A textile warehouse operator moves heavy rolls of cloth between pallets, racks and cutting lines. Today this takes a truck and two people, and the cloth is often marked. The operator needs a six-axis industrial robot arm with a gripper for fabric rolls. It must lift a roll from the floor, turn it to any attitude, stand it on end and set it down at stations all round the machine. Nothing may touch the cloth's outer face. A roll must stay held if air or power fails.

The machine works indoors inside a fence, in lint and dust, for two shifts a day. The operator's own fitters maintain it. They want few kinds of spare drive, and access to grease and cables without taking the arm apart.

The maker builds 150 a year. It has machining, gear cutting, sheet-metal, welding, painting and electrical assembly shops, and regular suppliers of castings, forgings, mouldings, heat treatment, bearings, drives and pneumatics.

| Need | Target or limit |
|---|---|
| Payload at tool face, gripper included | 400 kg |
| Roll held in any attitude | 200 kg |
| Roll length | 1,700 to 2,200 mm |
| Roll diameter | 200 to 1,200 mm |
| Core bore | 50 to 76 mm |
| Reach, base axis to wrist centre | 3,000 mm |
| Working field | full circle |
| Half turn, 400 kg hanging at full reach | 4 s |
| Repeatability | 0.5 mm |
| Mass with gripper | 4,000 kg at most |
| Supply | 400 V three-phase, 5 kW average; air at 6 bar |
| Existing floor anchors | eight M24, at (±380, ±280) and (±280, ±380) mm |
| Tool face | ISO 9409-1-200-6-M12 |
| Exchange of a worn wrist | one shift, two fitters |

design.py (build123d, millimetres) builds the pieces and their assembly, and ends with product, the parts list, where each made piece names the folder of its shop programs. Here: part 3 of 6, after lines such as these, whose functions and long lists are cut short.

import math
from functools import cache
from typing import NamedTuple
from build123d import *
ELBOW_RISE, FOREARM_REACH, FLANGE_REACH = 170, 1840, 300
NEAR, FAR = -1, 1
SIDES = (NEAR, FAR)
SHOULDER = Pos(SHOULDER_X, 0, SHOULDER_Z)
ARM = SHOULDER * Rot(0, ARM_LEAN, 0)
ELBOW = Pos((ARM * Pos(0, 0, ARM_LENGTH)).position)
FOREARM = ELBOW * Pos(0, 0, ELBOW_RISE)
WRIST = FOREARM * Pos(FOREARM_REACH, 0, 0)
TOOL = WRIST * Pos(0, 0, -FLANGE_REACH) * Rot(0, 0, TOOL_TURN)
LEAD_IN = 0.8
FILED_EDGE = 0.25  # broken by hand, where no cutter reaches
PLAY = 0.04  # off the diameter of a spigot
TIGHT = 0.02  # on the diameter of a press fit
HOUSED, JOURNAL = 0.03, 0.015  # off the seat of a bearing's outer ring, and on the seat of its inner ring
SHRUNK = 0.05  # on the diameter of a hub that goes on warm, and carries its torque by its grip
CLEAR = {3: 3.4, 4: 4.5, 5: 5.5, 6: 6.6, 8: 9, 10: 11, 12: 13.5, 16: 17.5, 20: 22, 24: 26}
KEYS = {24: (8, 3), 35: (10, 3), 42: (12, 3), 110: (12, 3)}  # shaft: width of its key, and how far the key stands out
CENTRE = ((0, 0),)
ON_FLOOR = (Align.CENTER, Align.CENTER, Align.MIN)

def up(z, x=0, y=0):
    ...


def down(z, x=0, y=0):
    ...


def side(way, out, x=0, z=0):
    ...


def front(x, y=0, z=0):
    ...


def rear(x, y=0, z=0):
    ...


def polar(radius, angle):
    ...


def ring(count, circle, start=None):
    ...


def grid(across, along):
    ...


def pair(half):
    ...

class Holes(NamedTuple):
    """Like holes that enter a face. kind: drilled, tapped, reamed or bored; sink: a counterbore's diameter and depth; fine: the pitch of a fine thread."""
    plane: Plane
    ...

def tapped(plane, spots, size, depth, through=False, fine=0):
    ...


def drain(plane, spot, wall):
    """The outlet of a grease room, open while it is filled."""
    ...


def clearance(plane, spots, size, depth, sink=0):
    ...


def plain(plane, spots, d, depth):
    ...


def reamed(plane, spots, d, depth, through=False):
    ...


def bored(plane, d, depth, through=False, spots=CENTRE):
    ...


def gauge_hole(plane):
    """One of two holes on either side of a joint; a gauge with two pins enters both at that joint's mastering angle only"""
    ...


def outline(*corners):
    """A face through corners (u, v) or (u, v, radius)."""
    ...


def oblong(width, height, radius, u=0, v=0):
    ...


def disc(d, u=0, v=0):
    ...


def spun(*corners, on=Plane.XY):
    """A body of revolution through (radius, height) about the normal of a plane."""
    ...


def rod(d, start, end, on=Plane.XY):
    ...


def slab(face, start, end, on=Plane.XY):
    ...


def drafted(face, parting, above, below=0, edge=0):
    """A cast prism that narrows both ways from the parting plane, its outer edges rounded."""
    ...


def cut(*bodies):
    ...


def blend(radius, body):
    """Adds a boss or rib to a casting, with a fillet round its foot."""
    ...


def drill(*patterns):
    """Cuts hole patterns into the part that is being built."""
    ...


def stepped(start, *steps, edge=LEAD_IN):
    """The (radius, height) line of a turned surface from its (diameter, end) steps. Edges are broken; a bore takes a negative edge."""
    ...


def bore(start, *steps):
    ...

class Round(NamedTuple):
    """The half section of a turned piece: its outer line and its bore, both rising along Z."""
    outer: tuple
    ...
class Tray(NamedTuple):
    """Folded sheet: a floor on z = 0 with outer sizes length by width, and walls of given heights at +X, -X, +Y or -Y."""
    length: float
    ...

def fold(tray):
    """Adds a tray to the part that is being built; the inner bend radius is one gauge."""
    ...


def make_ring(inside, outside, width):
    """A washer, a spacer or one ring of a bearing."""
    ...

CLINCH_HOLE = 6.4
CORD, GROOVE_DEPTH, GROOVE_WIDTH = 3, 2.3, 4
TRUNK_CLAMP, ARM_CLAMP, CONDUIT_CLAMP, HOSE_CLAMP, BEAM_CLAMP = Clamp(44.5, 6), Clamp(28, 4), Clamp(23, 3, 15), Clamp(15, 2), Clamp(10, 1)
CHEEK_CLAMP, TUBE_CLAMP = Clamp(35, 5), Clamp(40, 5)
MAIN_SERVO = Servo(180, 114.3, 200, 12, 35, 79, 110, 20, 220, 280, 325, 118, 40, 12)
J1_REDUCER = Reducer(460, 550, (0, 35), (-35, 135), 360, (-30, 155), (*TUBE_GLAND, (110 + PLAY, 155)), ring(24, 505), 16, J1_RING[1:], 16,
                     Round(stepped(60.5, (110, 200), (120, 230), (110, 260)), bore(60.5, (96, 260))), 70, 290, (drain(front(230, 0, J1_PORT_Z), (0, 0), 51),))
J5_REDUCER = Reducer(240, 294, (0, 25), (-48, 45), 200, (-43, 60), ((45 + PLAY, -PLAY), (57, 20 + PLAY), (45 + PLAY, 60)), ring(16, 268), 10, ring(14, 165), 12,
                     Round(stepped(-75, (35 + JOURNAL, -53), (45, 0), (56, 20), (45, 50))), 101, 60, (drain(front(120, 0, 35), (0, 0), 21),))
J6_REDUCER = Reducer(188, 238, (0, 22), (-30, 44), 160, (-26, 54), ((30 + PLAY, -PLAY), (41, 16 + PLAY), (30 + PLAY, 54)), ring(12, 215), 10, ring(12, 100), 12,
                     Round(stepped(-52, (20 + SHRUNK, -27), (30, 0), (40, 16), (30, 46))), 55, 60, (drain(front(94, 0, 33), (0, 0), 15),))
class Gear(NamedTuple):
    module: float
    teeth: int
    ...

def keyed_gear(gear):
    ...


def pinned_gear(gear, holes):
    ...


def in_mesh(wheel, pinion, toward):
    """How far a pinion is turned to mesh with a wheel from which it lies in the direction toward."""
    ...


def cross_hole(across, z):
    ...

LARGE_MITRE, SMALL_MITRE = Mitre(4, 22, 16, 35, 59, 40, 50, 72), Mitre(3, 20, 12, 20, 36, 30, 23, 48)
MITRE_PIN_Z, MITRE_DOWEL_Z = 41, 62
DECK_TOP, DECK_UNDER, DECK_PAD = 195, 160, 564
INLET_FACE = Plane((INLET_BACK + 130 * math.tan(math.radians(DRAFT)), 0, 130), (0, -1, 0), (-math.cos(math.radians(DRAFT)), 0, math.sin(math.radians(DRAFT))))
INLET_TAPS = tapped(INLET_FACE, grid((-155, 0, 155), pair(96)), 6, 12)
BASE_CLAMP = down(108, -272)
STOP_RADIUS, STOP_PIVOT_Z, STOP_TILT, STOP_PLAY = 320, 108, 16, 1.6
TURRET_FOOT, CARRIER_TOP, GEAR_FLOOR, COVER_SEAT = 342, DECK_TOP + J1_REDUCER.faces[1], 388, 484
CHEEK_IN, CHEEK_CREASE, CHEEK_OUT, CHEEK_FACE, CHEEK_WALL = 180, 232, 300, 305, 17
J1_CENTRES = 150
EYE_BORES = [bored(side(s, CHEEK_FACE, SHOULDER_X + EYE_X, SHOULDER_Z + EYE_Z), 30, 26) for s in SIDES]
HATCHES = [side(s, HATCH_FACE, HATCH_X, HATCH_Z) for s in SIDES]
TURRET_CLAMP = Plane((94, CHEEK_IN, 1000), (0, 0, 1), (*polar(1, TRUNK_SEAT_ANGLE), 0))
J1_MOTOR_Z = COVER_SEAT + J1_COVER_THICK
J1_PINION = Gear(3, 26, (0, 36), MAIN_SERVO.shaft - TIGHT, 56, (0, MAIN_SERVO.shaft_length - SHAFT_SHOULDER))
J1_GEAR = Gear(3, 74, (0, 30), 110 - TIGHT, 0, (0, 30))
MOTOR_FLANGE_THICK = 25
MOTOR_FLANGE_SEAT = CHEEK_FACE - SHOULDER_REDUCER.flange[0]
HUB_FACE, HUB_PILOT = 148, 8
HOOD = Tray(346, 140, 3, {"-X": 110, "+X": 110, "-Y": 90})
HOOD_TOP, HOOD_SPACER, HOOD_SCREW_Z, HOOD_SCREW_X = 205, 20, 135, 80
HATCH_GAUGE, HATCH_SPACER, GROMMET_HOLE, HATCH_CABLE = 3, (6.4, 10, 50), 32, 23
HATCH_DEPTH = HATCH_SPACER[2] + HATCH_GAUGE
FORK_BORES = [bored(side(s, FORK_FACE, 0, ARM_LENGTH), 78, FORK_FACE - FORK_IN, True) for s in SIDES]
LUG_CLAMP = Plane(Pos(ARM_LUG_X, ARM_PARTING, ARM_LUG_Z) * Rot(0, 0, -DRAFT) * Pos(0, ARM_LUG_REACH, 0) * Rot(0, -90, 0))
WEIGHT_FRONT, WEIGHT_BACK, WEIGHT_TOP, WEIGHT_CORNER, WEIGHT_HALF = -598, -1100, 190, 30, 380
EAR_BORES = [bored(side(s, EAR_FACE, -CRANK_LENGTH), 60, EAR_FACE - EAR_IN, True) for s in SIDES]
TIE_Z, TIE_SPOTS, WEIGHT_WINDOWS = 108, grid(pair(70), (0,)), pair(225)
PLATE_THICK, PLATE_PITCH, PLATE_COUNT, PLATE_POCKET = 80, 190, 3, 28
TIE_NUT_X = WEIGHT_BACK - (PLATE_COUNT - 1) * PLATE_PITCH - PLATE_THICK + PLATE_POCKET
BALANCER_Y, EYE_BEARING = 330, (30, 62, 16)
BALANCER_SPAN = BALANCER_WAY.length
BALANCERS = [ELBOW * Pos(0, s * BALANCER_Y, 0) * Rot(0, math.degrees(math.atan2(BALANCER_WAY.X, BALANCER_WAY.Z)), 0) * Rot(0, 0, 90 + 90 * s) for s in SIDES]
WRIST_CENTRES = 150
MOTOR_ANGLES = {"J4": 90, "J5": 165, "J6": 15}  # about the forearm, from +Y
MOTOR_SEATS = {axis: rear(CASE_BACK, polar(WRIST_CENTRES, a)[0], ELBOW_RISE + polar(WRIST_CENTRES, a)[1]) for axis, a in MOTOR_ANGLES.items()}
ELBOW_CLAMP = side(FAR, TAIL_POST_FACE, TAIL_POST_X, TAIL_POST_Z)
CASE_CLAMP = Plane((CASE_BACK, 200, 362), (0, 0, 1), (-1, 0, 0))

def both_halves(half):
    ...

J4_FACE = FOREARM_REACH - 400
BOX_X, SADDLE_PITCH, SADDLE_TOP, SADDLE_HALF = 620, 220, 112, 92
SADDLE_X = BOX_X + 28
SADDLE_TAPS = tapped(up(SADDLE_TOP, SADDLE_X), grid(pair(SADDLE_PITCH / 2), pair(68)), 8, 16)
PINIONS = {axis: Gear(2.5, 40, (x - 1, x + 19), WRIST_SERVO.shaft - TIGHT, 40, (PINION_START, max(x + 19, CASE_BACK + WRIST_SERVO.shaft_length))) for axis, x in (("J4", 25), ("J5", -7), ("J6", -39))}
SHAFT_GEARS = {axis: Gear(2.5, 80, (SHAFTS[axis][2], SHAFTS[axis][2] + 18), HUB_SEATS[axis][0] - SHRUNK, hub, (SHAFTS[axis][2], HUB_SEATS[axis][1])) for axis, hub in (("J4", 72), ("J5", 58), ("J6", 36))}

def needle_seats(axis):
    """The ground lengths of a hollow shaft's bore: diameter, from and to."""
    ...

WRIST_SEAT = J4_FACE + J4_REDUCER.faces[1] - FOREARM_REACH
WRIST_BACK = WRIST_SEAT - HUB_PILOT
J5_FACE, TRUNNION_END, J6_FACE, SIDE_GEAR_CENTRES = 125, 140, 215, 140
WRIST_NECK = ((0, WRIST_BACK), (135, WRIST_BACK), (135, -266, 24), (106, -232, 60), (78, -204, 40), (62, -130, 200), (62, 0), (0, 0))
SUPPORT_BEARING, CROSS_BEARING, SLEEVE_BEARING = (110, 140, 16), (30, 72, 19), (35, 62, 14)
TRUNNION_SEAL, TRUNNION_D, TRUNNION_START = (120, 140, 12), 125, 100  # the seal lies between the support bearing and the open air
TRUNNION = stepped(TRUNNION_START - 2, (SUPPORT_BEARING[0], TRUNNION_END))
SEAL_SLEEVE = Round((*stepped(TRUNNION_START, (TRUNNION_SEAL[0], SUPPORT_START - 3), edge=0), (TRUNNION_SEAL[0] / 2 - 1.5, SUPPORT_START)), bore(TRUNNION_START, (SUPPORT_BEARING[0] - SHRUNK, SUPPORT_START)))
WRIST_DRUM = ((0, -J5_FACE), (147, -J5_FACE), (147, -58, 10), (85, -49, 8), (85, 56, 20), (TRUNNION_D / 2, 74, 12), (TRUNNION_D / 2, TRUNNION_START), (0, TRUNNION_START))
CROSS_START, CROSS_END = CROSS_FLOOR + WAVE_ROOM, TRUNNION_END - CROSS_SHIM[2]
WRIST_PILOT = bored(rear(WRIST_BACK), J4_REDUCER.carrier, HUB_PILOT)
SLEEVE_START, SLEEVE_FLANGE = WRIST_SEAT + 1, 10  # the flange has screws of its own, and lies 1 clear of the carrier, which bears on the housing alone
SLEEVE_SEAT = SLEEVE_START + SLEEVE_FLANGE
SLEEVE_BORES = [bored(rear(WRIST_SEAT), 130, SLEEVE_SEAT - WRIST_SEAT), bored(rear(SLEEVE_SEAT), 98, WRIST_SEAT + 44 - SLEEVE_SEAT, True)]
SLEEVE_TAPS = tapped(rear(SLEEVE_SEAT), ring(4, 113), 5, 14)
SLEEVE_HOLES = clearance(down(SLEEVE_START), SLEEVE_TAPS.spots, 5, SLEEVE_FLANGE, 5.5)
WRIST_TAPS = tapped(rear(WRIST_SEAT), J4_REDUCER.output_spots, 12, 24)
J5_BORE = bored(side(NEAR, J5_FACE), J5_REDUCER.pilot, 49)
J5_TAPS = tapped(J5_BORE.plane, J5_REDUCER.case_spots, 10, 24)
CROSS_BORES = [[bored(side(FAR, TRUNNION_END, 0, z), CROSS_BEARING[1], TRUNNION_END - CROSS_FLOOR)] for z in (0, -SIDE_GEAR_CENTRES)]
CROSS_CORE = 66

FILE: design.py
# Both bevel rooms and the side gear room have a nipple and an outlet each, so that no grease is forced through the cross shafts' bearings
WRIST_DRAIN = drain(front(85), (0, 0), 18)
WRIST_NIPPLE, BARREL_NIPPLE = tapped(side(FAR, 62, -108), CENTRE, 6, 13, True), tapped(rear(-50, 0, -SIDE_GEAR_CENTRES), CENTRE, 6, 14, True)
WRIST_GAUGES = [gauge_hole(up(135, WRIST_BACK + 10)), gauge_hole(up(147, 0, 20 - J5_FACE))]
RETAINER_TAPS = [tapped(side(FAR, TRUNNION_END, 0, z), ring(3, 88), 5, 10) for z in (0, -SIDE_GEAR_CENTRES)]
MITRE_SHIM = (35.1, 45, 2)  # takes the thrust of the large mitre gear to its bearing, and is chosen to set the backlash
SLEEVE_END = -LARGE_MITRE.back - MITRE_SHIM[2]
BEVEL_SLEEVE = Round(stepped(SLEEVE_START, (SLEEVE_BORES[0].d - 2, SLEEVE_SEAT), (SLEEVE_BORES[1].d - PLAY / 2, WRIST_SEAT + 44), (78, SLEEVE_END)),
                     bore(SLEEVE_START, (SLEEVE_BEARING[1], WRIST_SEAT + 16), (50, SLEEVE_END - SLEEVE_BEARING[2]), (SLEEVE_BEARING[1], SLEEVE_END)))
SIDE_GEAR = Gear(2.5, 56, (TRUNNION_END + 14, TRUNNION_END + 34), 24, 42, (CROSS_END, TRUNNION_END + 34))
CROSS_SHAFT = Round(stepped(24, (SMALL_MITRE.bore + SHRUNK, SMALL_MITRE.back), (CROSS_BEARING[0] + JOURNAL, CROSS_START + CROSS_BEARING[2]), (38, CROSS_END - CROSS_BEARING[2]),
                            (CROSS_BEARING[0] + JOURNAL, CROSS_END - 0.5), (SIDE_GEAR.bore + TIGHT, SIDE_GEAR.ends[1] - 1)))
CROSS_SHAFT_HOLES = [cross_hole(20, MITRE_PIN_Z), tapped(up(SIDE_GEAR.ends[1] - 1), CENTRE, 8, 16)]
KEY_LENGTH, KEY_HEIGHT, KEY_SEAT = 25, 7, front(8, 0, TRUNNION_END + 17)
RETAINER = (62, 118, 4)  # the upper one keeps the support bearing on its journal too
RETAINER_HOLES = [plain(up(RETAINER[2]), CENTRE, RETAINER[0], RETAINER[2]), clearance(up(RETAINER[2]), RETAINER_TAPS[0].spots, 5, RETAINER[2])]


def wrist_skin():
    with BuildPart() as skin:
        add(spun(*WRIST_NECK, on=front(0)))
        blend(3, spun(*WRIST_DRUM, on=side(FAR, 0)))
    return skin.part


def wrist_room():
    with BuildPart() as room:
        add(spun((0, WRIST_SEAT + 44), (72, WRIST_SEAT + 44, 6), (58, -205, 30), (50, -130), (50, 0), (0, 0), on=front(0)))
        add(spun((0, -J5_FACE - 10), (68, -J5_FACE - 10), (68, 44, 14), (CROSS_CORE / 2, 44), (CROSS_CORE / 2, TRUNNION_END + 10), (0, TRUNNION_END + 10), on=side(FAR, 0)))
    return room.part


def make_wrist_housing():
    with BuildPart() as housing:
        add(wrist_skin())
        add(spun((0, TRUNNION[0][1]), *TRUNNION, (0, TRUNNION_END), on=side(FAR, 0)))
        cut(wrist_room())
        drill(WRIST_PILOT, *SLEEVE_BORES, SLEEVE_TAPS, WRIST_TAPS, J5_BORE, J5_TAPS, *CROSS_BORES[0], RETAINER_TAPS[0], WRIST_DRAIN, WRIST_NIPPLE, *WRIST_GAUGES)
    return housing.part


def make_seal_sleeve():
    with BuildPart() as sleeve:
        revolve(SEAL_SLEEVE.section())
    return sleeve.part


def make_bevel_sleeve():
    with BuildPart() as sleeve:
        revolve(BEVEL_SLEEVE.section())
        drill(SLEEVE_HOLES)
    return sleeve.part


def make_cross_shaft():
    with BuildPart() as shaft:
        revolve(CROSS_SHAFT.section())
        with BuildSketch(KEY_SEAT):
            SlotOverall(KEY_LENGTH, KEYS[24][0], rotation=90)
        extrude(amount=KEY_HEIGHT, mode=Mode.SUBTRACT)
        drill(*CROSS_SHAFT_HOLES)
    return shaft.part


def make_key():
    with BuildPart() as key:
        with BuildSketch():
            SlotOverall(KEY_LENGTH, KEYS[24][0], rotation=90)
        extrude(amount=KEY_HEIGHT)
    return key.part


def make_side_gear():
    return keyed_gear(SIDE_GEAR)


def make_bearing_retainer():
    with BuildPart() as retainer:
        extrude(disc(RETAINER[1]), RETAINER[2])
        drill(*RETAINER_HOLES)
    return retainer.part


SIDE_CASE_IN, SIDE_CASE_OUT, SIDE_CASE_R, SIDE_ROOM_R, SIDE_COVER_GAUGE = 124, 190, 95, 78, 6
BELL = ((0, -J6_FACE), (119, -J6_FACE), (119, -180, 8), (96, -170, 20), (46, -158), (0, -158))
CROSS_BARREL = ((0, -48), (50, -40, 14), (50, SIDE_CASE_IN + 4), (0, SIDE_CASE_IN + 4))
YOKE_SEAT = J5_FACE + J5_REDUCER.faces[1] - HUB_PILOT
YOKE_THICK, YOKE_D, YOKE_FOOT, YOKE_FOOT_Z, YOKE_DOWEL = 25, 245, (170, 54), -184, 20
J6_BORE = bored(down(-J6_FACE), J6_REDUCER.pilot, 31)
J6_TAPS = tapped(J6_BORE.plane, J6_REDUCER.case_spots, 10, 21)
SUPPORT_BORE = bored(side(FAR, TRUNNION_END), SUPPORT_BEARING[1], SUPPORT_BEARING[2] + 4 + TRUNNION_SEAL[2])
SEAL_BOSS, SEAL_BOSS_IN, SEAL_SHOULDER = 186, TRUNNION_START + 2, 130
SIDE_COVER_SPOTS = tuple((polar(86.5, a)[0], polar(86.5, a)[1] + SIDE_GEAR_CENTRES * (a < 180)) for a in (10, 63, 117, 170, 190, 243, 297, 350)) + grid(pair(86.5), (SIDE_GEAR_CENTRES / 2,))
SIDE_COVER_TAPS = tapped(side(FAR, SIDE_CASE_OUT), SIDE_COVER_SPOTS, 6, 12)
YOKE_TAPS = tapped(side(NEAR, YOKE_SEAT, 0, YOKE_FOOT_Z), grid((-30, 0, 30), (0,)), 16, 30)
YOKE_DOWELS = reamed(YOKE_TAPS.plane, grid(pair(61), (0,)), YOKE_DOWEL - HOUSED, 28)  # reamed with the yoke plate on; these carry the torque of J5
CAP_SPOTS = ring(8, 226)
YOKE_PILOT = bored(down(0), J5_REDUCER.carrier, HUB_PILOT)
YOKE_HOLES = [clearance(down(HUB_PILOT), J5_REDUCER.output_spots, 12, YOKE_THICK - HUB_PILOT), clearance(down(0, 0, YOKE_FOOT_Z), YOKE_TAPS.spots, 16, YOKE_THICK),
              reamed(down(0, 0, YOKE_FOOT_Z), YOKE_DOWELS.spots, YOKE_DOWEL, YOKE_THICK, True), tapped(down(0), CAP_SPOTS, 6, YOKE_THICK, True)]
CAP_HEIGHT, CAP_ROOM = 20, (200, 15)
WRIST_CAP = Round(((YOKE_D / 2 - 0.5, 0), (YOKE_D / 2, 0.5), (YOKE_D / 2, CAP_HEIGHT - 3), (YOKE_D / 2 - 3, CAP_HEIGHT)))
CAP_HOLES = [bored(down(0), *CAP_ROOM), clearance(up(CAP_HEIGHT), CAP_SPOTS, 6, CAP_HEIGHT, 7)]
SIDE_NIPPLE = tapped(up(SIDE_COVER_GAUGE), ((55, SIDE_GEAR_CENTRES / 2),), 6, SIDE_COVER_GAUGE, True)
SIDE_DRAIN = drain(up(SIDE_COVER_GAUGE), (-55, SIDE_GEAR_CENTRES / 2), SIDE_COVER_GAUGE)
SIDE_COVER_HOLES = [clearance(up(SIDE_COVER_GAUGE), SIDE_COVER_SPOTS, 6, SIDE_COVER_GAUGE), SIDE_NIPPLE, SIDE_DRAIN]
FLANGE_THICK = FLANGE_REACH - J6_FACE - J6_REDUCER.faces[1]
# The tool face is ISO 9409-1-200-6-M12: a 200 circle, a 125 H7 recess and a 12 H7 pin hole.
TOOL_SPOTS, TOOL_PIN, TOOL_RECESS = ring(6, 200), ((100, 0),), 125
FLANGE_CAP = (40, 7)  # shuts the wrist's grease room
TOOL_FLANGE = Round(stepped(-FLANGE_THICK - 6, (250, 0)), bore(-FLANGE_THICK - 6, (J6_REDUCER.carrier, -FLANGE_THICK), (FLANGE_CAP[0], -8), (TOOL_RECESS, 0)))
TOOL_FLANGE_HOLES = [clearance(up(-8), J6_REDUCER.output_spots, 12, FLANGE_THICK - 8, 13), tapped(up(0), TOOL_SPOTS, 12, 22), reamed(up(0), TOOL_PIN, 12, 14)]
YOKE_GAUGE, BELL_GAUGE, FLANGE_GAUGE = gauge_hole(side(FAR, YOKE_D / 2, 0, YOKE_THICK / 2)), gauge_hole(front(119, 0, 12 - J6_FACE)), gauge_hole(front(125, 0, -25))


def side_case_plan(radius):
    with BuildSketch() as plan:
        with Locations((0, SIDE_GEAR_CENTRES / 2)):
            SlotCenterToCenter(SIDE_GEAR_CENTRES, 2 * radius, rotation=90)
    return plan.sketch.face()


def yoke_foot():
    wide, high = YOKE_FOOT[0] / 2, YOKE_FOOT[1] / 2
    return outline((0, -high), (wide, 3 - high, 10), (wide, high - 3, 10), (0, high), (-wide, high - 3, 10), (-wide, 3 - high, 10))


def side_block(plan, start, end):
    """Its inner face has draft to both sides of the parting."""
    return slab(plan, start, end, side(FAR, 0)) - [slab(outline((0, start), (s * 100, start + 2), (s * 100, start - 1)), -300, 100) for s in SIDES]


def tilt_skin():
    with BuildPart() as skin:
        add([side_block(side_case_plan(SIDE_CASE_R), SIDE_CASE_IN, SIDE_CASE_OUT), side_block(disc(SEAL_BOSS), SEAL_BOSS_IN, TRUNNION_END)])
        add([spun(*BELL), spun(*CROSS_BARREL, on=side(FAR, 0, 0, -SIDE_GEAR_CENTRES)), slab(yoke_foot(), 60, YOKE_SEAT, side(NEAR, 0, 0, YOKE_FOOT_Z))])
        add(drafted(oblong(70, 50, 6, 100, -183), Plane.YZ, 54, 54))
    return skin.part


def tilt_room(stock=0):
    with BuildPart() as room:
        add(slab(side_case_plan(SIDE_ROOM_R - stock), TRUNNION_END + stock, SIDE_CASE_OUT + 10, side(FAR, 0)))
        add(spun((0, -35), (37, -35, 4), (37, 44), (CROSS_CORE / 2, 46), (CROSS_CORE / 2, TRUNNION_END + 5), (0, TRUNNION_END + 5), on=side(FAR, 0, 0, -SIDE_GEAR_CENTRES)))
        add([rod(69, -J6_FACE - 10, -SIDE_GEAR_CENTRES), rod(SEAL_SHOULDER, SEAL_BOSS_IN - 5, TRUNNION_END + 10, side(FAR, 0))])
    return room.part


def make_tilting_body():
    with BuildPart() as body:
        add(tilt_skin())
        cut(tilt_room())
        drill(J6_BORE, J6_TAPS, SUPPORT_BORE, *CROSS_BORES[1], RETAINER_TAPS[1], SIDE_COVER_TAPS, YOKE_TAPS, YOKE_DOWELS, BELL_GAUGE, BARREL_NIPPLE)
    return body.part


def yoke_plan():
    with BuildSketch() as plan:
        Circle(YOKE_D / 2)
        toe = YOKE_FOOT_Z - YOKE_FOOT[1] / 2
        add(outline((-YOKE_FOOT[0] / 2, toe, 14), (YOKE_FOOT[0] / 2, toe, 14), polar(YOKE_D / 2, -12), polar(YOKE_D / 2, 192)))
    return plan.sketch.face()


def make_yoke_plate():
    with BuildPart() as yoke:
        extrude(yoke_plan(), YOKE_THICK)
        drill(YOKE_PILOT, *YOKE_HOLES, YOKE_GAUGE)
    return yoke.part


def make_wrist_cap():
    with BuildPart() as cap:
        revolve(WRIST_CAP.section())
        drill(*CAP_HOLES)
    return cap.part


def make_side_cover():
    with BuildPart() as cover:
        extrude(side_case_plan(SIDE_CASE_R + 1), SIDE_COVER_GAUGE)
        drill(*SIDE_COVER_HOLES)
    return cover.part


def make_end_cap(d, width):
    with BuildPart() as cap:
        revolve(Round(stepped(0, (d + 4 * TIGHT, width))).section())
        cut(rod(d - 5, 0, width - 2))
    return cap.part


def make_tool_flange():
    with BuildPart() as flange:
        revolve(TOOL_FLANGE.section())
        drill(*TOOL_FLANGE_HOLES, FLANGE_GAUGE)
    return flange.part


# ---------------------------------------------------------------- equipment box and cable rail
BOX = Tray(350, 300, 3, {"-X": 188, "+X": 188, "-Y": 190, "+Y": 190})
BOX_AT = FOREARM * side(NEAR, -95, BOX_X, SADDLE_TOP + BOX.width / 2).location
LID = Tray(BOX.length + 4, BOX.width, 2, {"-X": 30, "+X": 30})
LID_AT = BOX_AT * Pos(0, 0, BOX.walls["+Y"] + LID.gauge) * Rot(180, 0, 0)
LID_SCREW_Z, LID_SPOTS = 18, grid(pair(100), (0,))
RAIL = Tray(1675, 90, 3, {"-Y": 40, "+Y": 20})  # no longer than lies across the gantry's table, where its rims are broken
RAIL_X, RAIL_Y = 910, -45
RAIL_AT = FOREARM * Pos(RAIL_X, RAIL_Y, SADDLE_TOP + BOX.width)
POST, POST_X, POST_Z = (16, BOX.width - 2 * BOX.gauge, 70), 110, 95 - RAIL_Y  # two posts in the box carry the rail down to the forearm
POST_TAPS = [tapped(side(s, POST[1] / 2), grid((0,), pair(24)), 6, 16) for s in SIDES]
RAIL_SPOTS = grid(pair(POST_X), [v for _, v in POST_TAPS[0].spots])
RAIL_CLAMPS, RAIL_GUIDES = ([up(RAIL.gauge, x) for x in places] for places in ((-790, -600), (210, 740)))
GUIDE_TUBE, GUIDE_TUBE_X = (35, TUBE_CLAMP.bore, 700), 140  # the conduit slides through it
TRUMPET = Round(((24, -20), (24, 0), (28, 14), (28, 20)), ((20.5, -20), (20 - 2 * TIGHT, -19), (20 - 2 * TIGHT, 0), (17.5, 0), (17.5, 5), (19, 12), (22, 17), (26, 20)))  # a flared mouth on each end
BOX_CLAMP = Plane((-135, 90, 0), (0, 1, 0), (0, 0, -1))  # from here the conduit's slack for the wrist hangs in a loop behind the box
BOARD_SIZE, BOARD_SPOTS, STANDOFF = (100, 60), grid(pair(45), pair(25)), 10
BOX_GROMMETS = grid(pair(45), (100,))
LID_NUT_HOLES = [plain(face(way * BOX.length / 2, 0, BOX.walls["+Y"] + LID.gauge - LID_SCREW_Z), LID_SPOTS, CLINCH_HOLE, BOX.gauge) for face, way in ((front, 1), (rear, -1))]
POST_HOLES = [clearance(side(s, BOX.width / 2, 0, POST_Z), RAIL_SPOTS, 6, BOX.gauge) for s in SIDES]
BOX_HOLES = [clearance(side(NEAR, BOX.width / 2, SADDLE_X - BOX_X, 95), SADDLE_TAPS.spots, 8, BOX.gauge), plain(up(BOX.gauge), BOX_GROMMETS, GROMMET_HOLE, BOX.gauge),
             tapped(up(BOX.gauge), BOARD_SPOTS, 3, BOX.gauge, True), *POST_HOLES, *LID_NUT_HOLES, CONDUIT_CLAMP.bolt_holes(BOX_CLAMP, BOX.gauge)]
LID_HOLES = [clearance(face(way * LID.length / 2, 0, LID_SCREW_Z), LID_SPOTS, 5, LID.gauge) for face, way in ((front, 1), (rear, -1))]
RAIL_HOLES = [clearance(up(RAIL.gauge, BOX_X - RAIL_X), RAIL_SPOTS, 6, RAIL.gauge), *[HOSE_CLAMP.bolt_holes(plane, RAIL.gauge) for plane in RAIL_CLAMPS],
              *[TUBE_CLAMP.bolt_holes(plane, RAIL.gauge) for plane in RAIL_GUIDES]]


def make_equipment_box():
    with BuildPart() as box:
        fold(BOX)
        chamfer(box.edges().filter_by(Axis.Z).filter_by(lambda edge: edge.length > 2 * BOX.gauge), FILED_EDGE)
        drill(*BOX_HOLES)
    return box.part


def make_box_post():
    with BuildPart() as post:
        Box(*POST)
        drill(*POST_TAPS)
    return post.part


def make_box_lid():
    with BuildPart() as lid:
        fold(LID)
        chamfer((lid.faces().filter_by(Plane.XZ) + lid.faces().group_by(Axis.Z)[-1]).edges(), FILED_EDGE)
        drill(*LID_HOLES)
    return lid.part


def make_cable_rail():
    with BuildPart() as rail:
        fold(RAIL)
        chamfer(rail.faces().filter_by(Plane.YZ).edges(), FILED_EDGE)
        drill(*RAIL_HOLES)
    return rail.part


def make_guide_tube():
    return make_ring(*GUIDE_TUBE)


def make_trumpet():
    with BuildPart() as mouth:
        revolve(TRUMPET.section())
    return mouth.part


def bare_board(*holes):
    with BuildPart() as board:
        Box(*BOARD_SIZE, 1.6, align=ON_FLOOR)
        drill(plain(up(1.6), BOARD_SPOTS, 3.2, 1.6), *holes)
    return board.part


def make_interface_board():
    return bare_board()


def make_battery_board():
    return bare_board(plain(up(1.6), grid((-10.3,), pair(15)), 3.5, 1.6))


STANDOFF_TAP = tapped(up(STANDOFF), CENTRE, 3, 6)


@cache
def make_standoff():
    with BuildPart() as post:
        with BuildSketch():
            RegularPolygon(2.75, 6, major_radius=False)
        extrude(amount=STANDOFF)
        add(rod(3, -3, 0))
        drill(STANDOFF_TAP)
    return post.part


# ---------------------------------------------------------------- connector plate on the base
INLET_GAUGE = 3
INLET_SOCKETS = {"user": ((115, 58), 20), "air": ((115, 14), 16)}  # place and panel hole
BULKHEADS = {"shoulder power": ((73, -52), 130), "power": ((-73, -52), 130), "signal": ((-104, 43), 70)}  # place and screw pitch of the heavy-duty housings, sizes 24 B and 6 B
BULKHEAD_FLANGE, BULKHEAD_ROWS, BULKHEAD_WINDOW = 4, pair(16), 35
BULKHEAD_TAPS = [tapped(up(INLET_GAUGE, *spot), grid(pair(pitch / 2), BULKHEAD_ROWS), 4, INLET_GAUGE, True) for spot, pitch in BULKHEADS.values()]
BATTERY_COVER, BATTERY_WINDOW, BATTERY_PLACE = (146, 88), (112, 72), (15, 43)  # the cells come out on a cover of their own, with the power on
BATTERY_COVER_SPOTS = grid(pair(65), pair(30))
BATTERY_COVER_HOLES = [clearance(up(INLET_GAUGE), BATTERY_COVER_SPOTS, 5, INLET_GAUGE), tapped(down(0), BOARD_SPOTS, 3, INLET_GAUGE, True)]
BATTERY_NUT_HOLES = plain(up(INLET_GAUGE, *BATTERY_PLACE), BATTERY_COVER_SPOTS, CLINCH_HOLE, INLET_GAUGE)
EARTH_SPOTS, EARTH_NUT, EARTH_WASHER = grid((14, -14), (-13,)), 5.2, 0.7  # a stud for each power socket
EARTH_SEAT = -EARTH_WASHER - EARTH_NUT
INLET_HOLES = [clearance(up(INLET_GAUGE), INLET_TAPS.spots, 6, INLET_GAUGE), *[plain(up(INLET_GAUGE), (spot,), d + 0.4, INLET_GAUGE) for spot, d in INLET_SOCKETS.values()],
               *BULKHEAD_TAPS, BATTERY_NUT_HOLES, tapped(up(INLET_GAUGE), EARTH_SPOTS, 6, INLET_GAUGE, True)]
SOCKET_BACK = 16


def connector_plan():
    with BuildSketch() as plan:
        RectangleRounded(330, 212, 8)
        add(oblong(*BATTERY_WINDOW, 4, *BATTERY_PLACE), mode=Mode.SUBTRACT)
        add([oblong(pitch - 18, BULKHEAD_WINDOW, 2, *spot) for spot, pitch in BULKHEADS.values()], mode=Mode.SUBTRACT)
    return plan.sketch.face()


def make_connector_plate():
    with BuildPart() as plate:
        extrude(connector_plan(), INLET_GAUGE)
        drill(*INLET_HOLES)
    return plate.part


def make_battery_cover():
    with BuildPart() as cover:
        extrude(oblong(*BATTERY_COVER, 6), INLET_GAUGE)
        drill(*BATTERY_COVER_HOLES)
    return cover.part


def make_bulkhead_socket(pitch):
    """A rectangular housing with its inserts, and the pins for the hood's levers."""
    with BuildPart() as socket:
        extrude(up(INLET_GAUGE) * oblong(pitch + 10, 43, 4), BULKHEAD_FLANGE)
        extrude(up(INLET_GAUGE) * oblong(pitch - 10, 43, 4), 29)
        extrude(up(INLET_GAUGE) * oblong(pitch - 19, BULKHEAD_WINDOW - 1, 2), -INLET_GAUGE - SOCKET_BACK)
        add([rod(7, -27, 27, side(NEAR, 0, x, 18)) for x in pair(pitch / 4)])
        cut(slab(oblong(pitch - 19, BULKHEAD_WINDOW - 1, 2), 14, 40))
        drill(clearance(up(INLET_GAUGE + BULKHEAD_FLANGE), grid(pair(pitch / 2), BULKHEAD_ROWS), 4, BULKHEAD_FLANGE))
    return socket.part


def make_panel_socket(d):
    with BuildPart() as socket:
        revolve(Round(stepped(-SOCKET_BACK, (d, INLET_GAUGE), (d + 10, INLET_GAUGE + 4), (d, 28))).section())
        cut(rod(d - 6, 12, 28))
    return socket.part


# ---------------------------------------------------------------- roll gripper: origin on the tool face, the beam along Y
ADAPTER = (280, 420, 25)
BEAM_HALF, BEAM_GAUGE, BEAM_WIDTH, BEAM_HEIGHT, BEAM_FLANGE, BEAM_WEB = 1400, 100, 40, 100, 14, 22
BEAM_TOP = -ADAPTER[2]
BEAM_MIDDLE, BEAM_UNDER = BEAM_TOP - BEAM_HEIGHT / 2, BEAM_TOP - BEAM_HEIGHT
ADAPTER_ROWS = (-180, -140, 140, 180)
# Hardened washers spread the screws' pull on the aluminium: 210 MPa under the six M12 at 65 kN, which grip with 5,850 N m, and 115 MPa under the M10 that pass through the rails.
ADAPTER_WASHER, BEAM_WASHER = (13, 24, 3), (10.5, 25, 4)
ADAPTER_HOLES = [Holes(down(BEAM_TOP), TOOL_SPOTS, CLEAR[12], ADAPTER[2], through=True, sink=(ADAPTER_WASHER[1] + 1, 6)),
                 clearance(down(BEAM_TOP), grid(pair(BEAM_GAUGE), ADAPTER_ROWS), 10, ADAPTER[2]), bored(down(BEAM_TOP), 100, ADAPTER[2], True)]
ADAPTER_PIN_HOLE = reamed(up(0), TOOL_PIN, 12, 17.5)  # blind, so that the dowel is captive

CENTRING_RING = Round(stepped(-12, (100 + 4 * TIGHT, 0), (TOOL_RECESS - PLAY, 7)), bore(-12, (80, 7)))
MEMBER = (2 * BEAM_GAUGE - BEAM_WIDTH, 90, 20)
# Each cylinder has a rod lock on its nose, which springs shut unless it has air. The racks tie both locks to either jaw: they hold 6,600 N,
# where a roll of 230 kg on end asks 2,260 N standing and 4,200 N in a brake stop
CYLINDER_NOSE, CYLINDER_LENGTH, LOCK_LENGTH, CYLINDER_SQUARE, JAW_STROKE = 870, 661, 140, 75, 400
MEMBER_ROWS = (-CYLINDER_NOSE - MEMBER[2] / 2, -CYLINDER_NOSE + CYLINDER_LENGTH + MEMBER[2] / 2, CYLINDER_NOSE - CYLINDER_LENGTH - MEMBER[2] / 2, CYLINDER_NOSE + MEMBER[2] / 2)
CYLINDER_SPOTS = grid(pair(28.25), pair(28.25))  # ISO 15552, bore 63
CYLINDER_TAPS = [tapped(up(0), CYLINDER_SPOTS, 8, 18), tapped(down(-CYLINDER_LENGTH), CYLINDER_SPOTS, 8, 18)]
MEMBER_TAPS = [tapped(face(way * MEMBER[0] / 2), grid(pair(BEAM_WEB), (0,)), 8, 18) for face, way in ((front, 1), (rear, -1))]
# A round rack from each jaw meshes with one pinion, so the jaws move alike and centre the roll
JAW_PINION = Gear(2, 52, (-10, 10), 23, 0, (-10, 10))
RACK_D, RACK_LENGTH, RACK_PITCH, RACK_BUSH = 20, 1520, math.pi * JAW_PINION.module, (20 + 2 * PLAY, 23 + 2 * TIGHT, 20)
PINION_RADIUS, PINION_Y = JAW_PINION.module * JAW_PINION.teeth / 2, 21 * RACK_PITCH
RACK_X = PINION_RADIUS - JAW_PINION.module + RACK_D / 2
RACK_TAP = tapped(side(FAR, 0), CENTRE, 10, 24)
PINION_HOLES = [plain(up(JAW_PINION.ends[1]), ring(4, 64, 0), 22, 20)]  # with the jaws open, one lies under a screw of the tool flange
PINION_POST = Round(stepped(-4, (25 - PLAY, 0), (40, BEAM_HEIGHT / 2 - 10.2), (20, BEAM_HEIGHT / 2 + 10.2)), stepped(-4, (CLEAR[12], BEAM_HEIGHT / 2 + 10.2), edge=0))
POST_SEAT = bored(down(BEAM_TOP, 0, PINION_Y), 25, 4.5)
POST_TAP = tapped(POST_SEAT.plane.offset(-POST_SEAT.depth), CENTRE, 12, ADAPTER[2] - POST_SEAT.depth, True)
MEMBER_HOLES = [plain(up(MEMBER[2] / 2), CENTRE, 46, MEMBER[2]), clearance(up(MEMBER[2] / 2), CYLINDER_SPOTS, 8, MEMBER[2]), reamed(up(MEMBER[2] / 2), grid(pair(RACK_X), (0,)), 23, MEMBER[2], True)]
GUIDE_LENGTH, GUIDE_Y, GUIDE_HEIGHT, GUIDE_STACK = 640, 1060, 17.5, 30
GUIDE_ROWS = tuple(range(-300, 301, 60))
GUIDE_HOLES = clearance(down(-GUIDE_HEIGHT), grid((0,), GUIDE_ROWS), 5, GUIDE_HEIGHT, 8.5)
END_SPOTS = grid((0,), pair((BEAM_HEIGHT - BEAM_FLANGE) / 2))
BEAM_CLAMP_SEATS = [front(BEAM_WIDTH / 2, 280 + 330 * k, -BEAM_WEB - BEAM_CLAMP.pitch / 2) for k in range(4)]
BEAM_NOTCHES = plain(up(BEAM_HEIGHT / 2, -BEAM_GAUGE), TOOL_SPOTS[::5], 20, BEAM_HEIGHT)  # the flange's screws pass here, so the gripper goes on whole
TOOL_CLAMP = Plane((BEAM_WIDTH / 2, 0, -BEAM_WEB), (0, 0, -1), (1, 0, 0))
BEAM_BOLTS = clearance(up(BEAM_HEIGHT / 2), grid((0,), ADAPTER_ROWS), 10, BEAM_HEIGHT)
BEAM_HOLES = [BEAM_BOLTS, BEAM_NOTCHES, CONDUIT_CLAMP.holes(TOOL_CLAMP), *[BEAM_CLAMP.holes(plane) for plane in BEAM_CLAMP_SEATS],
              tapped(down(-BEAM_HEIGHT / 2), grid((0,), [s * GUIDE_Y + y for s in SIDES for y in GUIDE_ROWS]), 5, BEAM_FLANGE, True),
              clearance(front(BEAM_WIDTH / 2), grid(MEMBER_ROWS, pair(BEAM_WEB)), 8, BEAM_WIDTH), *[tapped(side(s, BEAM_HALF), END_SPOTS, 8, 20) for s in SIDES]]
END_PLATE = (290, 130, 12)
MAST_SPOTS = grid(pair(28), pair(40))
END_PLATE_HOLES = [clearance(up(END_PLATE[2]), grid(pair(BEAM_GAUGE), [v for _, v in END_SPOTS]), 8, END_PLATE[2]), tapped(up(END_PLATE[2]), MAST_SPOTS, 8, END_PLATE[2], True)]
SLIDE_Y, SLIDE = 1240, (280, 200, 15)
SLIDE_TOP = BEAM_UNDER - GUIDE_STACK
BLOCK_SPOTS, BLOCK_PLACES = grid(pair(16), pair(18)), grid(pair(BEAM_GAUGE), pair(58))
BLOCK_TAPS = tapped(down(-GUIDE_STACK), BLOCK_SPOTS, 5, 8)
JAW_WIDTH, JAW_SHOULDER, JAW_LENGTH, JAW_THICK, JAW_FACE = 280, 502, 770, 15, -25  # the face from the middle of the slide
JAW_TIP = (110, 735)  # width, and where its end slopes in: a stand bears on the roll beside it. The last row keeps only its middle window
JAW_BAR, JAW_WINDOW, JAW_ROWS, JAW_PITCH = 43, (60, 128), 4, 154
JAW_RIB = ((0, 0), (106, 0), (106, -60, 40), (30, -700, 8), (0, -700))  # 37 MPa at the middle screw under the grip of 1,680 N
JAW_SCREW_ROWS, RIB_SCREW_ROWS = (-45, -345, -670), (14, 40, 66)
# A plug on each jaw enters the roll's core, 50 to 76 in bore, and carries its weight
CORE_PLUG_Y, CORE_PLUG_SPIGOT = -705, 25
CORE_PLUG = Round((*stepped(1 - JAW_THICK, (CORE_PLUG_SPIGOT - 0.1, 0))[:2], ((CORE_PLUG_SPIGOT - 0.1) / 2, 0), (24, 0), (24, 50), (13, 78), (10, 80)))
CORE_PLUG_TAP = tapped(down(1 - JAW_THICK), CENTRE, 12, 30)
DRIVE_LUG, DRIVE_LUG_Y, DRIVE_LUG_SPOTS = (150, 105, 20), 67, grid((-60, -20, 20, 60), (0,))
ROD_THREAD, ROD_PITCH, ROD_THREAD_LENGTH = 16, 1.5, 32  # ISO 15552, bore 63
SLIDE_HOLES = [clearance(down(-SLIDE[2]), tuple((x + u, y + v) for x, y in BLOCK_PLACES for u, v in BLOCK_SPOTS), 5, SLIDE[2], 6),
               clearance(up(0), grid(pair(JAW_BAR), [JAW_FACE + JAW_THICK + y for y in RIB_SCREW_ROWS]), 8, SLIDE[2]),
               clearance(down(-SLIDE[2], 0, DRIVE_LUG_Y + DRIVE_LUG[2] / 2), DRIVE_LUG_SPOTS, 10, SLIDE[2])]
JAW_HOLES = clearance(down(0), grid(pair(JAW_BAR), [-y for y in JAW_SCREW_ROWS]), 8, JAW_THICK, 8.5)
CORE_PLUG_HOLE = plain(down(0), ((0, -CORE_PLUG_Y),), CORE_PLUG_SPIGOT, JAW_THICK)
JAW_RIB_TAPS = [tapped(rear(0), grid(JAW_SCREW_ROWS, (0,)), 8, 16), tapped(side(FAR, 0), grid(RIB_SCREW_ROWS, (0,)), 8, 18)]
DRIVE_LUG_TAPS = [tapped(side(NEAR, 0, 0, DRIVE_LUG[2] / 2), DRIVE_LUG_SPOTS, 10, 24), tapped(up(DRIVE_LUG[2], 0, BEAM_MIDDLE - SLIDE_TOP), CENTRE, ROD_THREAD, DRIVE_LUG[2], True, ROD_PITCH)]
RACK_HOLE = clearance(up(DRIVE_LUG[2], -RACK_X, BEAM_MIDDLE - SLIDE_TOP), CENTRE, 10, DRIVE_LUG[2])
MAST_WIDTH, MAST_THICK, MAST_TOP, MAST_END = 90, 10, 230, -560
# The sensor's beam passes beside the reader, which stands off the mast and has nothing below its lens.
READER_SPOTS, READER_PLACE, SENSOR_PLACE, READER_SPACER = grid(pair(20), (0,)), (-25, -170), (40, 120), (5.3, 15, 40)
MAST_HOLES = [clearance(up(MAST_THICK), MAST_SPOTS, 8, MAST_THICK), plain(up(MAST_THICK), ((0, MAST_END + 45),), 16, MAST_THICK),
              *[tapped(up(MAST_THICK, *at), READER_SPOTS, 5, MAST_THICK, True) for at in (READER_PLACE, SENSOR_PLACE)]]


def make_adapter_plate():
    with BuildPart() as plate:
        extrude(oblong(*ADAPTER[:2], 20), -ADAPTER[2])
        drill(*ADAPTER_HOLES, ADAPTER_PIN_HOLE, VALVE_TAPS, POST_SEAT, POST_TAP)
    return plate.part


def make_centring_ring():
    with BuildPart() as spigot:
        revolve(CENTRING_RING.section())
    return spigot.part


def beam_section():
    """The outline, with a groove along each flank, and the three chambers of the extrusion."""
    x, z = BEAM_WIDTH / 2, BEAM_HEIGHT / 2
    flank = [(x - 2, -z), (x, 2 - z), (x, -5), (x - 3, -4), (x - 3, 4), (x, 5), (x, z - 2), (x - 2, z)]
    chambers = [[(-w, low), (w, low), (w, high), (-w, high)] for w, low, high in ((x - 5, BEAM_FLANGE - z, -29), (x - 7, -15, 15), (x - 5, 29, z - BEAM_FLANGE))]
    return flank + [(-u, -v) for u, v in flank], chambers


def make_beam_rail():
    edge, chambers = beam_section()
    with BuildPart() as beam:
        with BuildSketch(Plane.XZ):
            Polygon(*edge, align=None)
            for chamber in chambers:
                Polygon(*chamber, align=None, mode=Mode.SUBTRACT)
        extrude(amount=BEAM_HALF, both=True)
        drill(*BEAM_HOLES)
    return beam.part


def make_cross_member():
    with BuildPart() as member:
        Box(*MEMBER)
        drill(*MEMBER_HOLES, *MEMBER_TAPS)
    return member.part


def make_end_plate():
    with BuildPart() as plate:
        extrude(oblong(*END_PLATE[:2], 14), END_PLATE[2])
        drill(*END_PLATE_HOLES)
    return plate.part


def make_slide_plate():
    with BuildPart() as plate:
        extrude(oblong(*SLIDE[:2], 12), -SLIDE[2])
        drill(*SLIDE_HOLES)
    return plate.part


def jaw_plan():
    half, tip = JAW_WIDTH / 2, JAW_TIP[0] / 2
    with BuildSketch() as plan:
        add(both_halves(((half, 0), (half, -JAW_SHOULDER, 20), (tip, -JAW_SHOULDER, 10), (tip, -JAW_TIP[1], 30), (0, -JAW_LENGTH, 50))))
        with Locations((0, JAW_SCREW_ROWS[1])), GridLocations(2 * JAW_BAR, JAW_PITCH, 3, JAW_ROWS):
            RectangleRounded(*JAW_WINDOW, 10, mode=Mode.SUBTRACT)
    return plan.sketch.face()


def make_jaw():
    with BuildPart() as jaw:
        extrude(jaw_plan(), JAW_THICK)
        drill(JAW_HOLES, CORE_PLUG_HOLE)
    return jaw.part


def make_core_plug():
    with BuildPart() as plug:
        revolve(CORE_PLUG.section())
        drill(CORE_PLUG_TAP)
    return plug.part


def make_jaw_rib():
    with BuildPart() as rib:
        extrude(outline(*JAW_RIB), JAW_THICK / 2, both=True)
        drill(*JAW_RIB_TAPS)
    return rib.part


def make_drive_lug():
    with BuildPart() as lug:
        Box(*DRIVE_LUG, align=(Align.CENTER, Align.MIN, Align.MIN))
        drill(*DRIVE_LUG_TAPS, RACK_HOLE)
    return lug.part


def make_jaw_rack():
    """Its tapped end on y = 0, its teeth toward -X; only those that the pinion can reach are drawn"""
    m, lean, first = JAW_PINION.module, math.tan(math.radians(20)), PINION_Y - SLIDE_Y - DRIVE_LUG_Y
    gap = slab(outline(*[(m - RACK_D / 2 + deep, way * (RACK_PITCH / 4 - deep * lean)) for way in (1, -1) for deep in (-1.2 * m, 1.25 * m)[::way]]), -RACK_D, RACK_D)
    with BuildPart() as rack:
        extrude(Plane.XZ * disc(RACK_D), RACK_LENGTH)
        chamfer(rack.edges().sort_by(Axis.Y)[0], LEAD_IN)
        cut(*[Pos(0, first + k * RACK_PITCH) * gap for k in range(-round((2 * PINION_Y + 30) / RACK_PITCH), round((JAW_STROKE + 30) / RACK_PITCH))])
        drill(RACK_TAP)
    return rack.part


def make_jaw_pinion():
    return pinned_gear(JAW_PINION, PINION_HOLES)


def make_pinion_post():
    with BuildPart() as post:
        revolve(PINION_POST.section())
    return post.part


def mast_plan():
    half = MAST_WIDTH / 2
    return outline((-half, MAST_END, 40), (half, MAST_END, 40), (half, -260, 30), (half + 25, -220, 30), (half + 25, MAST_TOP, 12), (-half - 25, MAST_TOP, 12), (-half - 25, -220, 30), (-half, -260, 30))


def make_sensor_mast():
    with BuildPart() as mast:
        extrude(mast_plan(), MAST_THICK)
        drill(*MAST_HOLES)
    return mast.part


@cache
def make_guide_rail():
    """Profile rail, size 20, hanging from z = 0."""
    waist = [(10, 0), (10, -6), (7.5, -8), (7.5, -11), (10, -13), (10, -GUIDE_HEIGHT)]
    with BuildPart() as rail:
        extrude(Plane.XZ * outline(*waist, *[(-u, v) for u, v in waist[::-1]]), GUIDE_LENGTH / 2, both=True)
        drill(GUIDE_HOLES)
    return rail.part


@cache
def make_guide_block():
    track = [(22, -GUIDE_STACK), (22, -4.6), (10.03, -4.6), (10.03, -6.02), (7.53, -8.02), (7.53, -10.98), (10.03, -12.98), (10.03, -GUIDE_HEIGHT - 0.03)]
    with BuildPart() as block:
        extrude(Plane.XZ * outline(*track, *[(-u, v) for u, v in track[::-1]]), 38, both=True)
        drill(BLOCK_TAPS)
    return block.part


BARREL_SQUARE, PORT_HEIGHT = CYLINDER_SQUARE - 4, CYLINDER_SQUARE / 2 + 14
TIE_MOUNT, TIE_MOUNT_SPOTS = (28, 7), grid((5,), (-530, -330))
# A closes the jaws, B opens them, L frees the lock. A and L have elbows, whose hoses run back along the barrel.
CYLINDER_PORTS = {"A": down(-LOCK_LENGTH - 46, PORT_HEIGHT), "B": front(PORT_HEIGHT, 0, 22 - CYLINDER_LENGTH), "L": down(-LOCK_LENGTH + 6, PORT_HEIGHT, 20)}
PISTON_FRONT, PISTON_LENGTH = -LOCK_LENGTH - 45, 31


def elbow_fitting(mouth):
    return [rod(14, -24, 0, mouth), rod(16, -16, 9, front(PORT_HEIGHT, mouth.origin.Y, mouth.origin.Z + 24))]


@cache
def make_cylinder_lock():
    """Nose face on z = 0."""
    with BuildPart() as lock:
        extrude(oblong(CYLINDER_SQUARE, CYLINDER_SQUARE, 6), -LOCK_LENGTH)
        chamfer(lock.edges().group_by(Axis.Z)[0], 1.5)
        add([rod(45, 0, 20), *elbow_fitting(CYLINDER_PORTS["L"])])
        cut(rod(20 + PLAY, -LOCK_LENGTH, 20))
        drill(CYLINDER_TAPS[0])
    return lock.part


@cache
def make_cylinder_barrel():
    with BuildPart() as barrel:
        add(slab(oblong(BARREL_SQUARE, BARREL_SQUARE, 14), -CYLINDER_LENGTH, -LOCK_LENGTH))
        add([slab(oblong(CYLINDER_SQUARE, CYLINDER_SQUARE, 6), z, z + 42) for z in (-LOCK_LENGTH - 42, -CYLINDER_LENGTH)])
        add([*elbow_fitting(CYLINDER_PORTS["A"]), rod(16, -16, 0, CYLINDER_PORTS["B"])])
        cut(rod(63, PISTON_FRONT - PISTON_LENGTH - JAW_STROKE, PISTON_FRONT), rod(20 + PLAY, PISTON_FRONT, 0))
        drill(CYLINDER_TAPS[1])
    return barrel.part


def make_tie_mount(square, height):
    with BuildPart() as mount:
        extrude(oblong(square, square, 2), 2)
        extrude(oblong(8, 12, 1), height)
        cut(slab(Face.make_rect(10, 5.5), 2, height - 2))
    return mount.part


ROD_SHOULDER = SLIDE_Y + DRIVE_LUG_Y - CYLINDER_NOSE


@cache
def make_cylinder_rod():
    with BuildPart() as piston:
        revolve(Round(stepped(PISTON_FRONT - PISTON_LENGTH, (63 - PLAY, PISTON_FRONT), (20, ROD_SHOULDER), (ROD_THREAD, ROD_SHOULDER + ROD_THREAD_LENGTH), edge=0.3)).section())
    return piston.part


VALVE = (110, 150, 60)
VALVE_AT = down(BEAM_TOP)
VALVE_TAPS = tapped(VALVE_AT, grid(pair(45), pair(62)), 5, 12)
VALVE_PORTS = {"A1": (10, 45), "B1": (-25, 45), "L1": (32, 45), "A2": (-10, -45), "B2": (25, -45), "L2": (-32, -45), "air": (30, -15), "bus": (30, 15), "reader": (-25, 12), "sensor": (-25, -12)}


def make_valve_terminal():
    with BuildPart() as valve:
        extrude(oblong(*VALVE[:2], 6), 10)
        extrude(oblong(VALVE[0] - 20, VALVE[1] - 40, 4), VALVE[2] - 8)
        with BuildSketch():
            with Locations(*VALVE_PORTS.values()):
                Circle(7)
        extrude(amount=VALVE[2])
        drill(clearance(up(10), VALVE_TAPS.spots, 5, 10))
    return valve.part


READER, SENSOR = (70, 110, 50), (56, 90, 30)


def make_optic(size):
    """A code reader or distance sensor: it looks along -Y, and its socket points along +Y."""
    with BuildPart() as optic:
        extrude(oblong(*size[:2], 8), size[2])
        add([rod(size[2] - 8, 0, 8, side(NEAR, size[1] / 2, 0, size[2] / 2)), rod(12, 0, 10, side(FAR, size[1] / 2, 0, size[2] / 2))])
        drill(clearance(up(size[2]), READER_SPOTS, 5, size[2], size[2] - 12))
    return optic.part


# ---------------------------------------------------------------- where the pieces go
def upright(way, out, x=0, z=0):
    """A frame on the near or far side whose Z points outward and whose Y points up."""
    return side(way, out, x, z).location * Rot(0, 0, 90 + 90 * way)


def seated(frames, holes, lift=None):
    """The places of the screws in a hole pattern: on the counterbores' floors, or lifted off the face."""
    frames, holes = frames if isinstance(frames, list) else [frames], holes if isinstance(holes, list) else [holes]
    return [frame * seat for frame in frames for h in holes for seat in h.seats(-h.sink[1] if lift is None else lift)]


def over(frames, plane, spots):
    return seated(frames, Holes(plane, spots, 0, 0))


def behind(frames, holes):
    """The places of the nuts behind a pattern of through holes."""
    return [at * FLIP for h in holes for at in seated(frames, h, -h.depth)]


def lifted(frames, z):
    return [frame * Pos(0, 0, z) for frame in frames]


def output_seals(frames, unit):
    return lifted(frames, unit.faces[1] - GROOVE_DEPTH / 2)


def needles(axis, bearing):
    first, second = needle_seats(axis)
    return [ALONG * Pos(0, 0, x) for x in (first[2] - bearing[2], second[1])]


FLOOR, FLIP = Location(), Rot(180, 0, 0)
ALONG = FOREARM * front(0).location
J1_AT, J1_COVER_AT = Pos(0, 0, DECK_TOP), Pos(0, 0, COVER_SEAT)
SHOULDER_UNITS = [SHOULDER * side(-s, -CHEEK_FACE).location for s in SIDES]
SHOULDER_CARRIERS = [frame * side(-s, -CHEEK_FACE).location for frame, s in zip((ARM, SHOULDER), SIDES)]
MOTOR_FLANGES = [SHOULDER * upright(s, MOTOR_FLANGE_SEAT) for s in SIDES]
HOODS = [frame * Pos(0, HOOD_TOP, MOTOR_FLANGE_THICK + HOOD_SPACER + HOOD.width / 2) * Rot(90, 0, 0) for frame in MOTOR_FLANGES]
HATCH_COVERS = [plane.offset(HATCH_DEPTH).location * FLIP for plane in HATCHES]
MAIN_MOTORS, SHOULDER_MOTORS = [Pos(J1_CENTRES, 0, J1_MOTOR_Z) * Rot(0, 0, 90)], lifted(MOTOR_FLANGES, MOTOR_FLANGE_THICK)
J1_ROTOR = Pos(J1_CENTRES, 0, J1_MOTOR_Z) * Rot(0, 0, in_mesh(J1_GEAR, J1_PINION, 0))
J1_SHAFT_END = J1_ROTOR * down(-MAIN_SERVO.shaft_length).location
WRIST_MOTORS = [ELBOW * plane.location * Rot(0, 0, 90) for plane in MOTOR_SEATS.values()]
PINION_AT = {axis: ALONG * Pos(*polar(WRIST_CENTRES, a)) * Rot(0, 0, in_mesh(SHAFT_GEARS[axis], PINIONS[axis], a)) for axis, a in MOTOR_ANGLES.items()}
J4_AT, J5_AT, J6_AT = ALONG * Pos(0, 0, J4_FACE), WRIST * upright(NEAR, J5_FACE), WRIST * down(-J6_FACE).location
FIRST_CROSS_TURN = 180 / SMALL_MITRE.teeth
SECOND_CROSS_TURN = in_mesh(SIDE_GEAR, SIDE_GEAR, 90) - FIRST_CROSS_TURN
CROSS_SHAFTS = [WRIST * side(FAR, 0, 0, z).location * Rot(0, 0, turn) for z, turn in ((0, FIRST_CROSS_TURN), (-SIDE_GEAR_CENTRES, SECOND_CROSS_TURN))]
J6_INPUT_TURN = Rot(0, 0, -FIRST_CROSS_TURN - SECOND_CROSS_TURN)
J5_INPUT_TURN = Rot(0, 0, 180 / LARGE_MITRE.teeth)
LARGE_MITRES = [WRIST * rear(0).location, WRIST * upright(NEAR, 0) * J5_INPUT_TURN]
SMALL_MITRES = [WRIST * rear(0).location, *CROSS_SHAFTS, WRIST * down(-SIDE_GEAR_CENTRES).location * J6_INPUT_TURN]
GEAR_ENDS = [PINION_AT[axis] * Pos(0, 0, gear.ends[1]) for axis, gear in PINIONS.items()] + lifted(CROSS_SHAFTS, SIDE_GEAR.ends[1])
YOKE_AT, SIDE_COVER_AT = WRIST * upright(NEAR, YOKE_SEAT), WRIST * SIDE_COVER_TAPS.plane.location
LINK_PINS, ELBOW_PINS, EYE_PINS = seated([SHOULDER, ELBOW], EAR_BORES), seated(ARM, FORK_BORES), seated(FLOOR, EYE_BORES)
ROD_EYES = lifted(BALANCERS, -BALANCER_SPAN)
EYE_ENDS = [frame * side(NEAR, EYE_BEARING[2] / 2).location for frame in BALANCERS + ROD_EYES]
PLATES = [SHOULDER * Pos(WEIGHT_BACK - k * PLATE_PITCH, 0, 0) for k in range(PLATE_COUNT)]
TIE_ENDS = over(SHOULDER, rear(TIE_NUT_X, 0, TIE_Z), TIE_SPOTS)
BASE_AT = Rot(0, 0, -90)
STOP_AT = Pos(-STOP_RADIUS, 0, STOP_PIVOT_Z)
DRAIN_PIPE_AT = seated(J1_AT, J1_REDUCER.port[0])
INLET_AT = BASE_AT * INLET_FACE.location
BATTERY_COVER_AT = INLET_AT * BATTERY_NUT_HOLES.plane.location
BOARDS = [BATTERY_COVER_AT * down(-STANDOFF).location, BOX_AT * Pos(0, 0, BOX.gauge + STANDOFF)]
TRUNK_CLAMPS = [BASE_AT * BASE_CLAMP.location, TURRET_CLAMP.location]
LOOM_CLAMPS = [ARM * LUG_CLAMP.location, ELBOW * ELBOW_CLAMP.location]
HOSE_CLAMPS = [ELBOW * CASE_CLAMP.location, *[RAIL_AT * plane.location for plane in RAIL_CLAMPS]]
GUIDE_TUBE_AT = RAIL_AT * front(GUIDE_TUBE_X, 0, RAIL.gauge + TUBE_CLAMP.middle).location
TUBE_CLAMPS = [RAIL_AT * plane.location for plane in RAIL_GUIDES]
BEAM_ENDS = [TOOL * Rot(0, 0, 180), TOOL]
BEAMS = [end * Pos(BEAM_GAUGE, 0, BEAM_MIDDLE) for end in BEAM_ENDS]
RACKS = [end * Pos(RACK_X, SLIDE_Y + DRIVE_LUG_Y, BEAM_MIDDLE) for end in BEAM_ENDS]
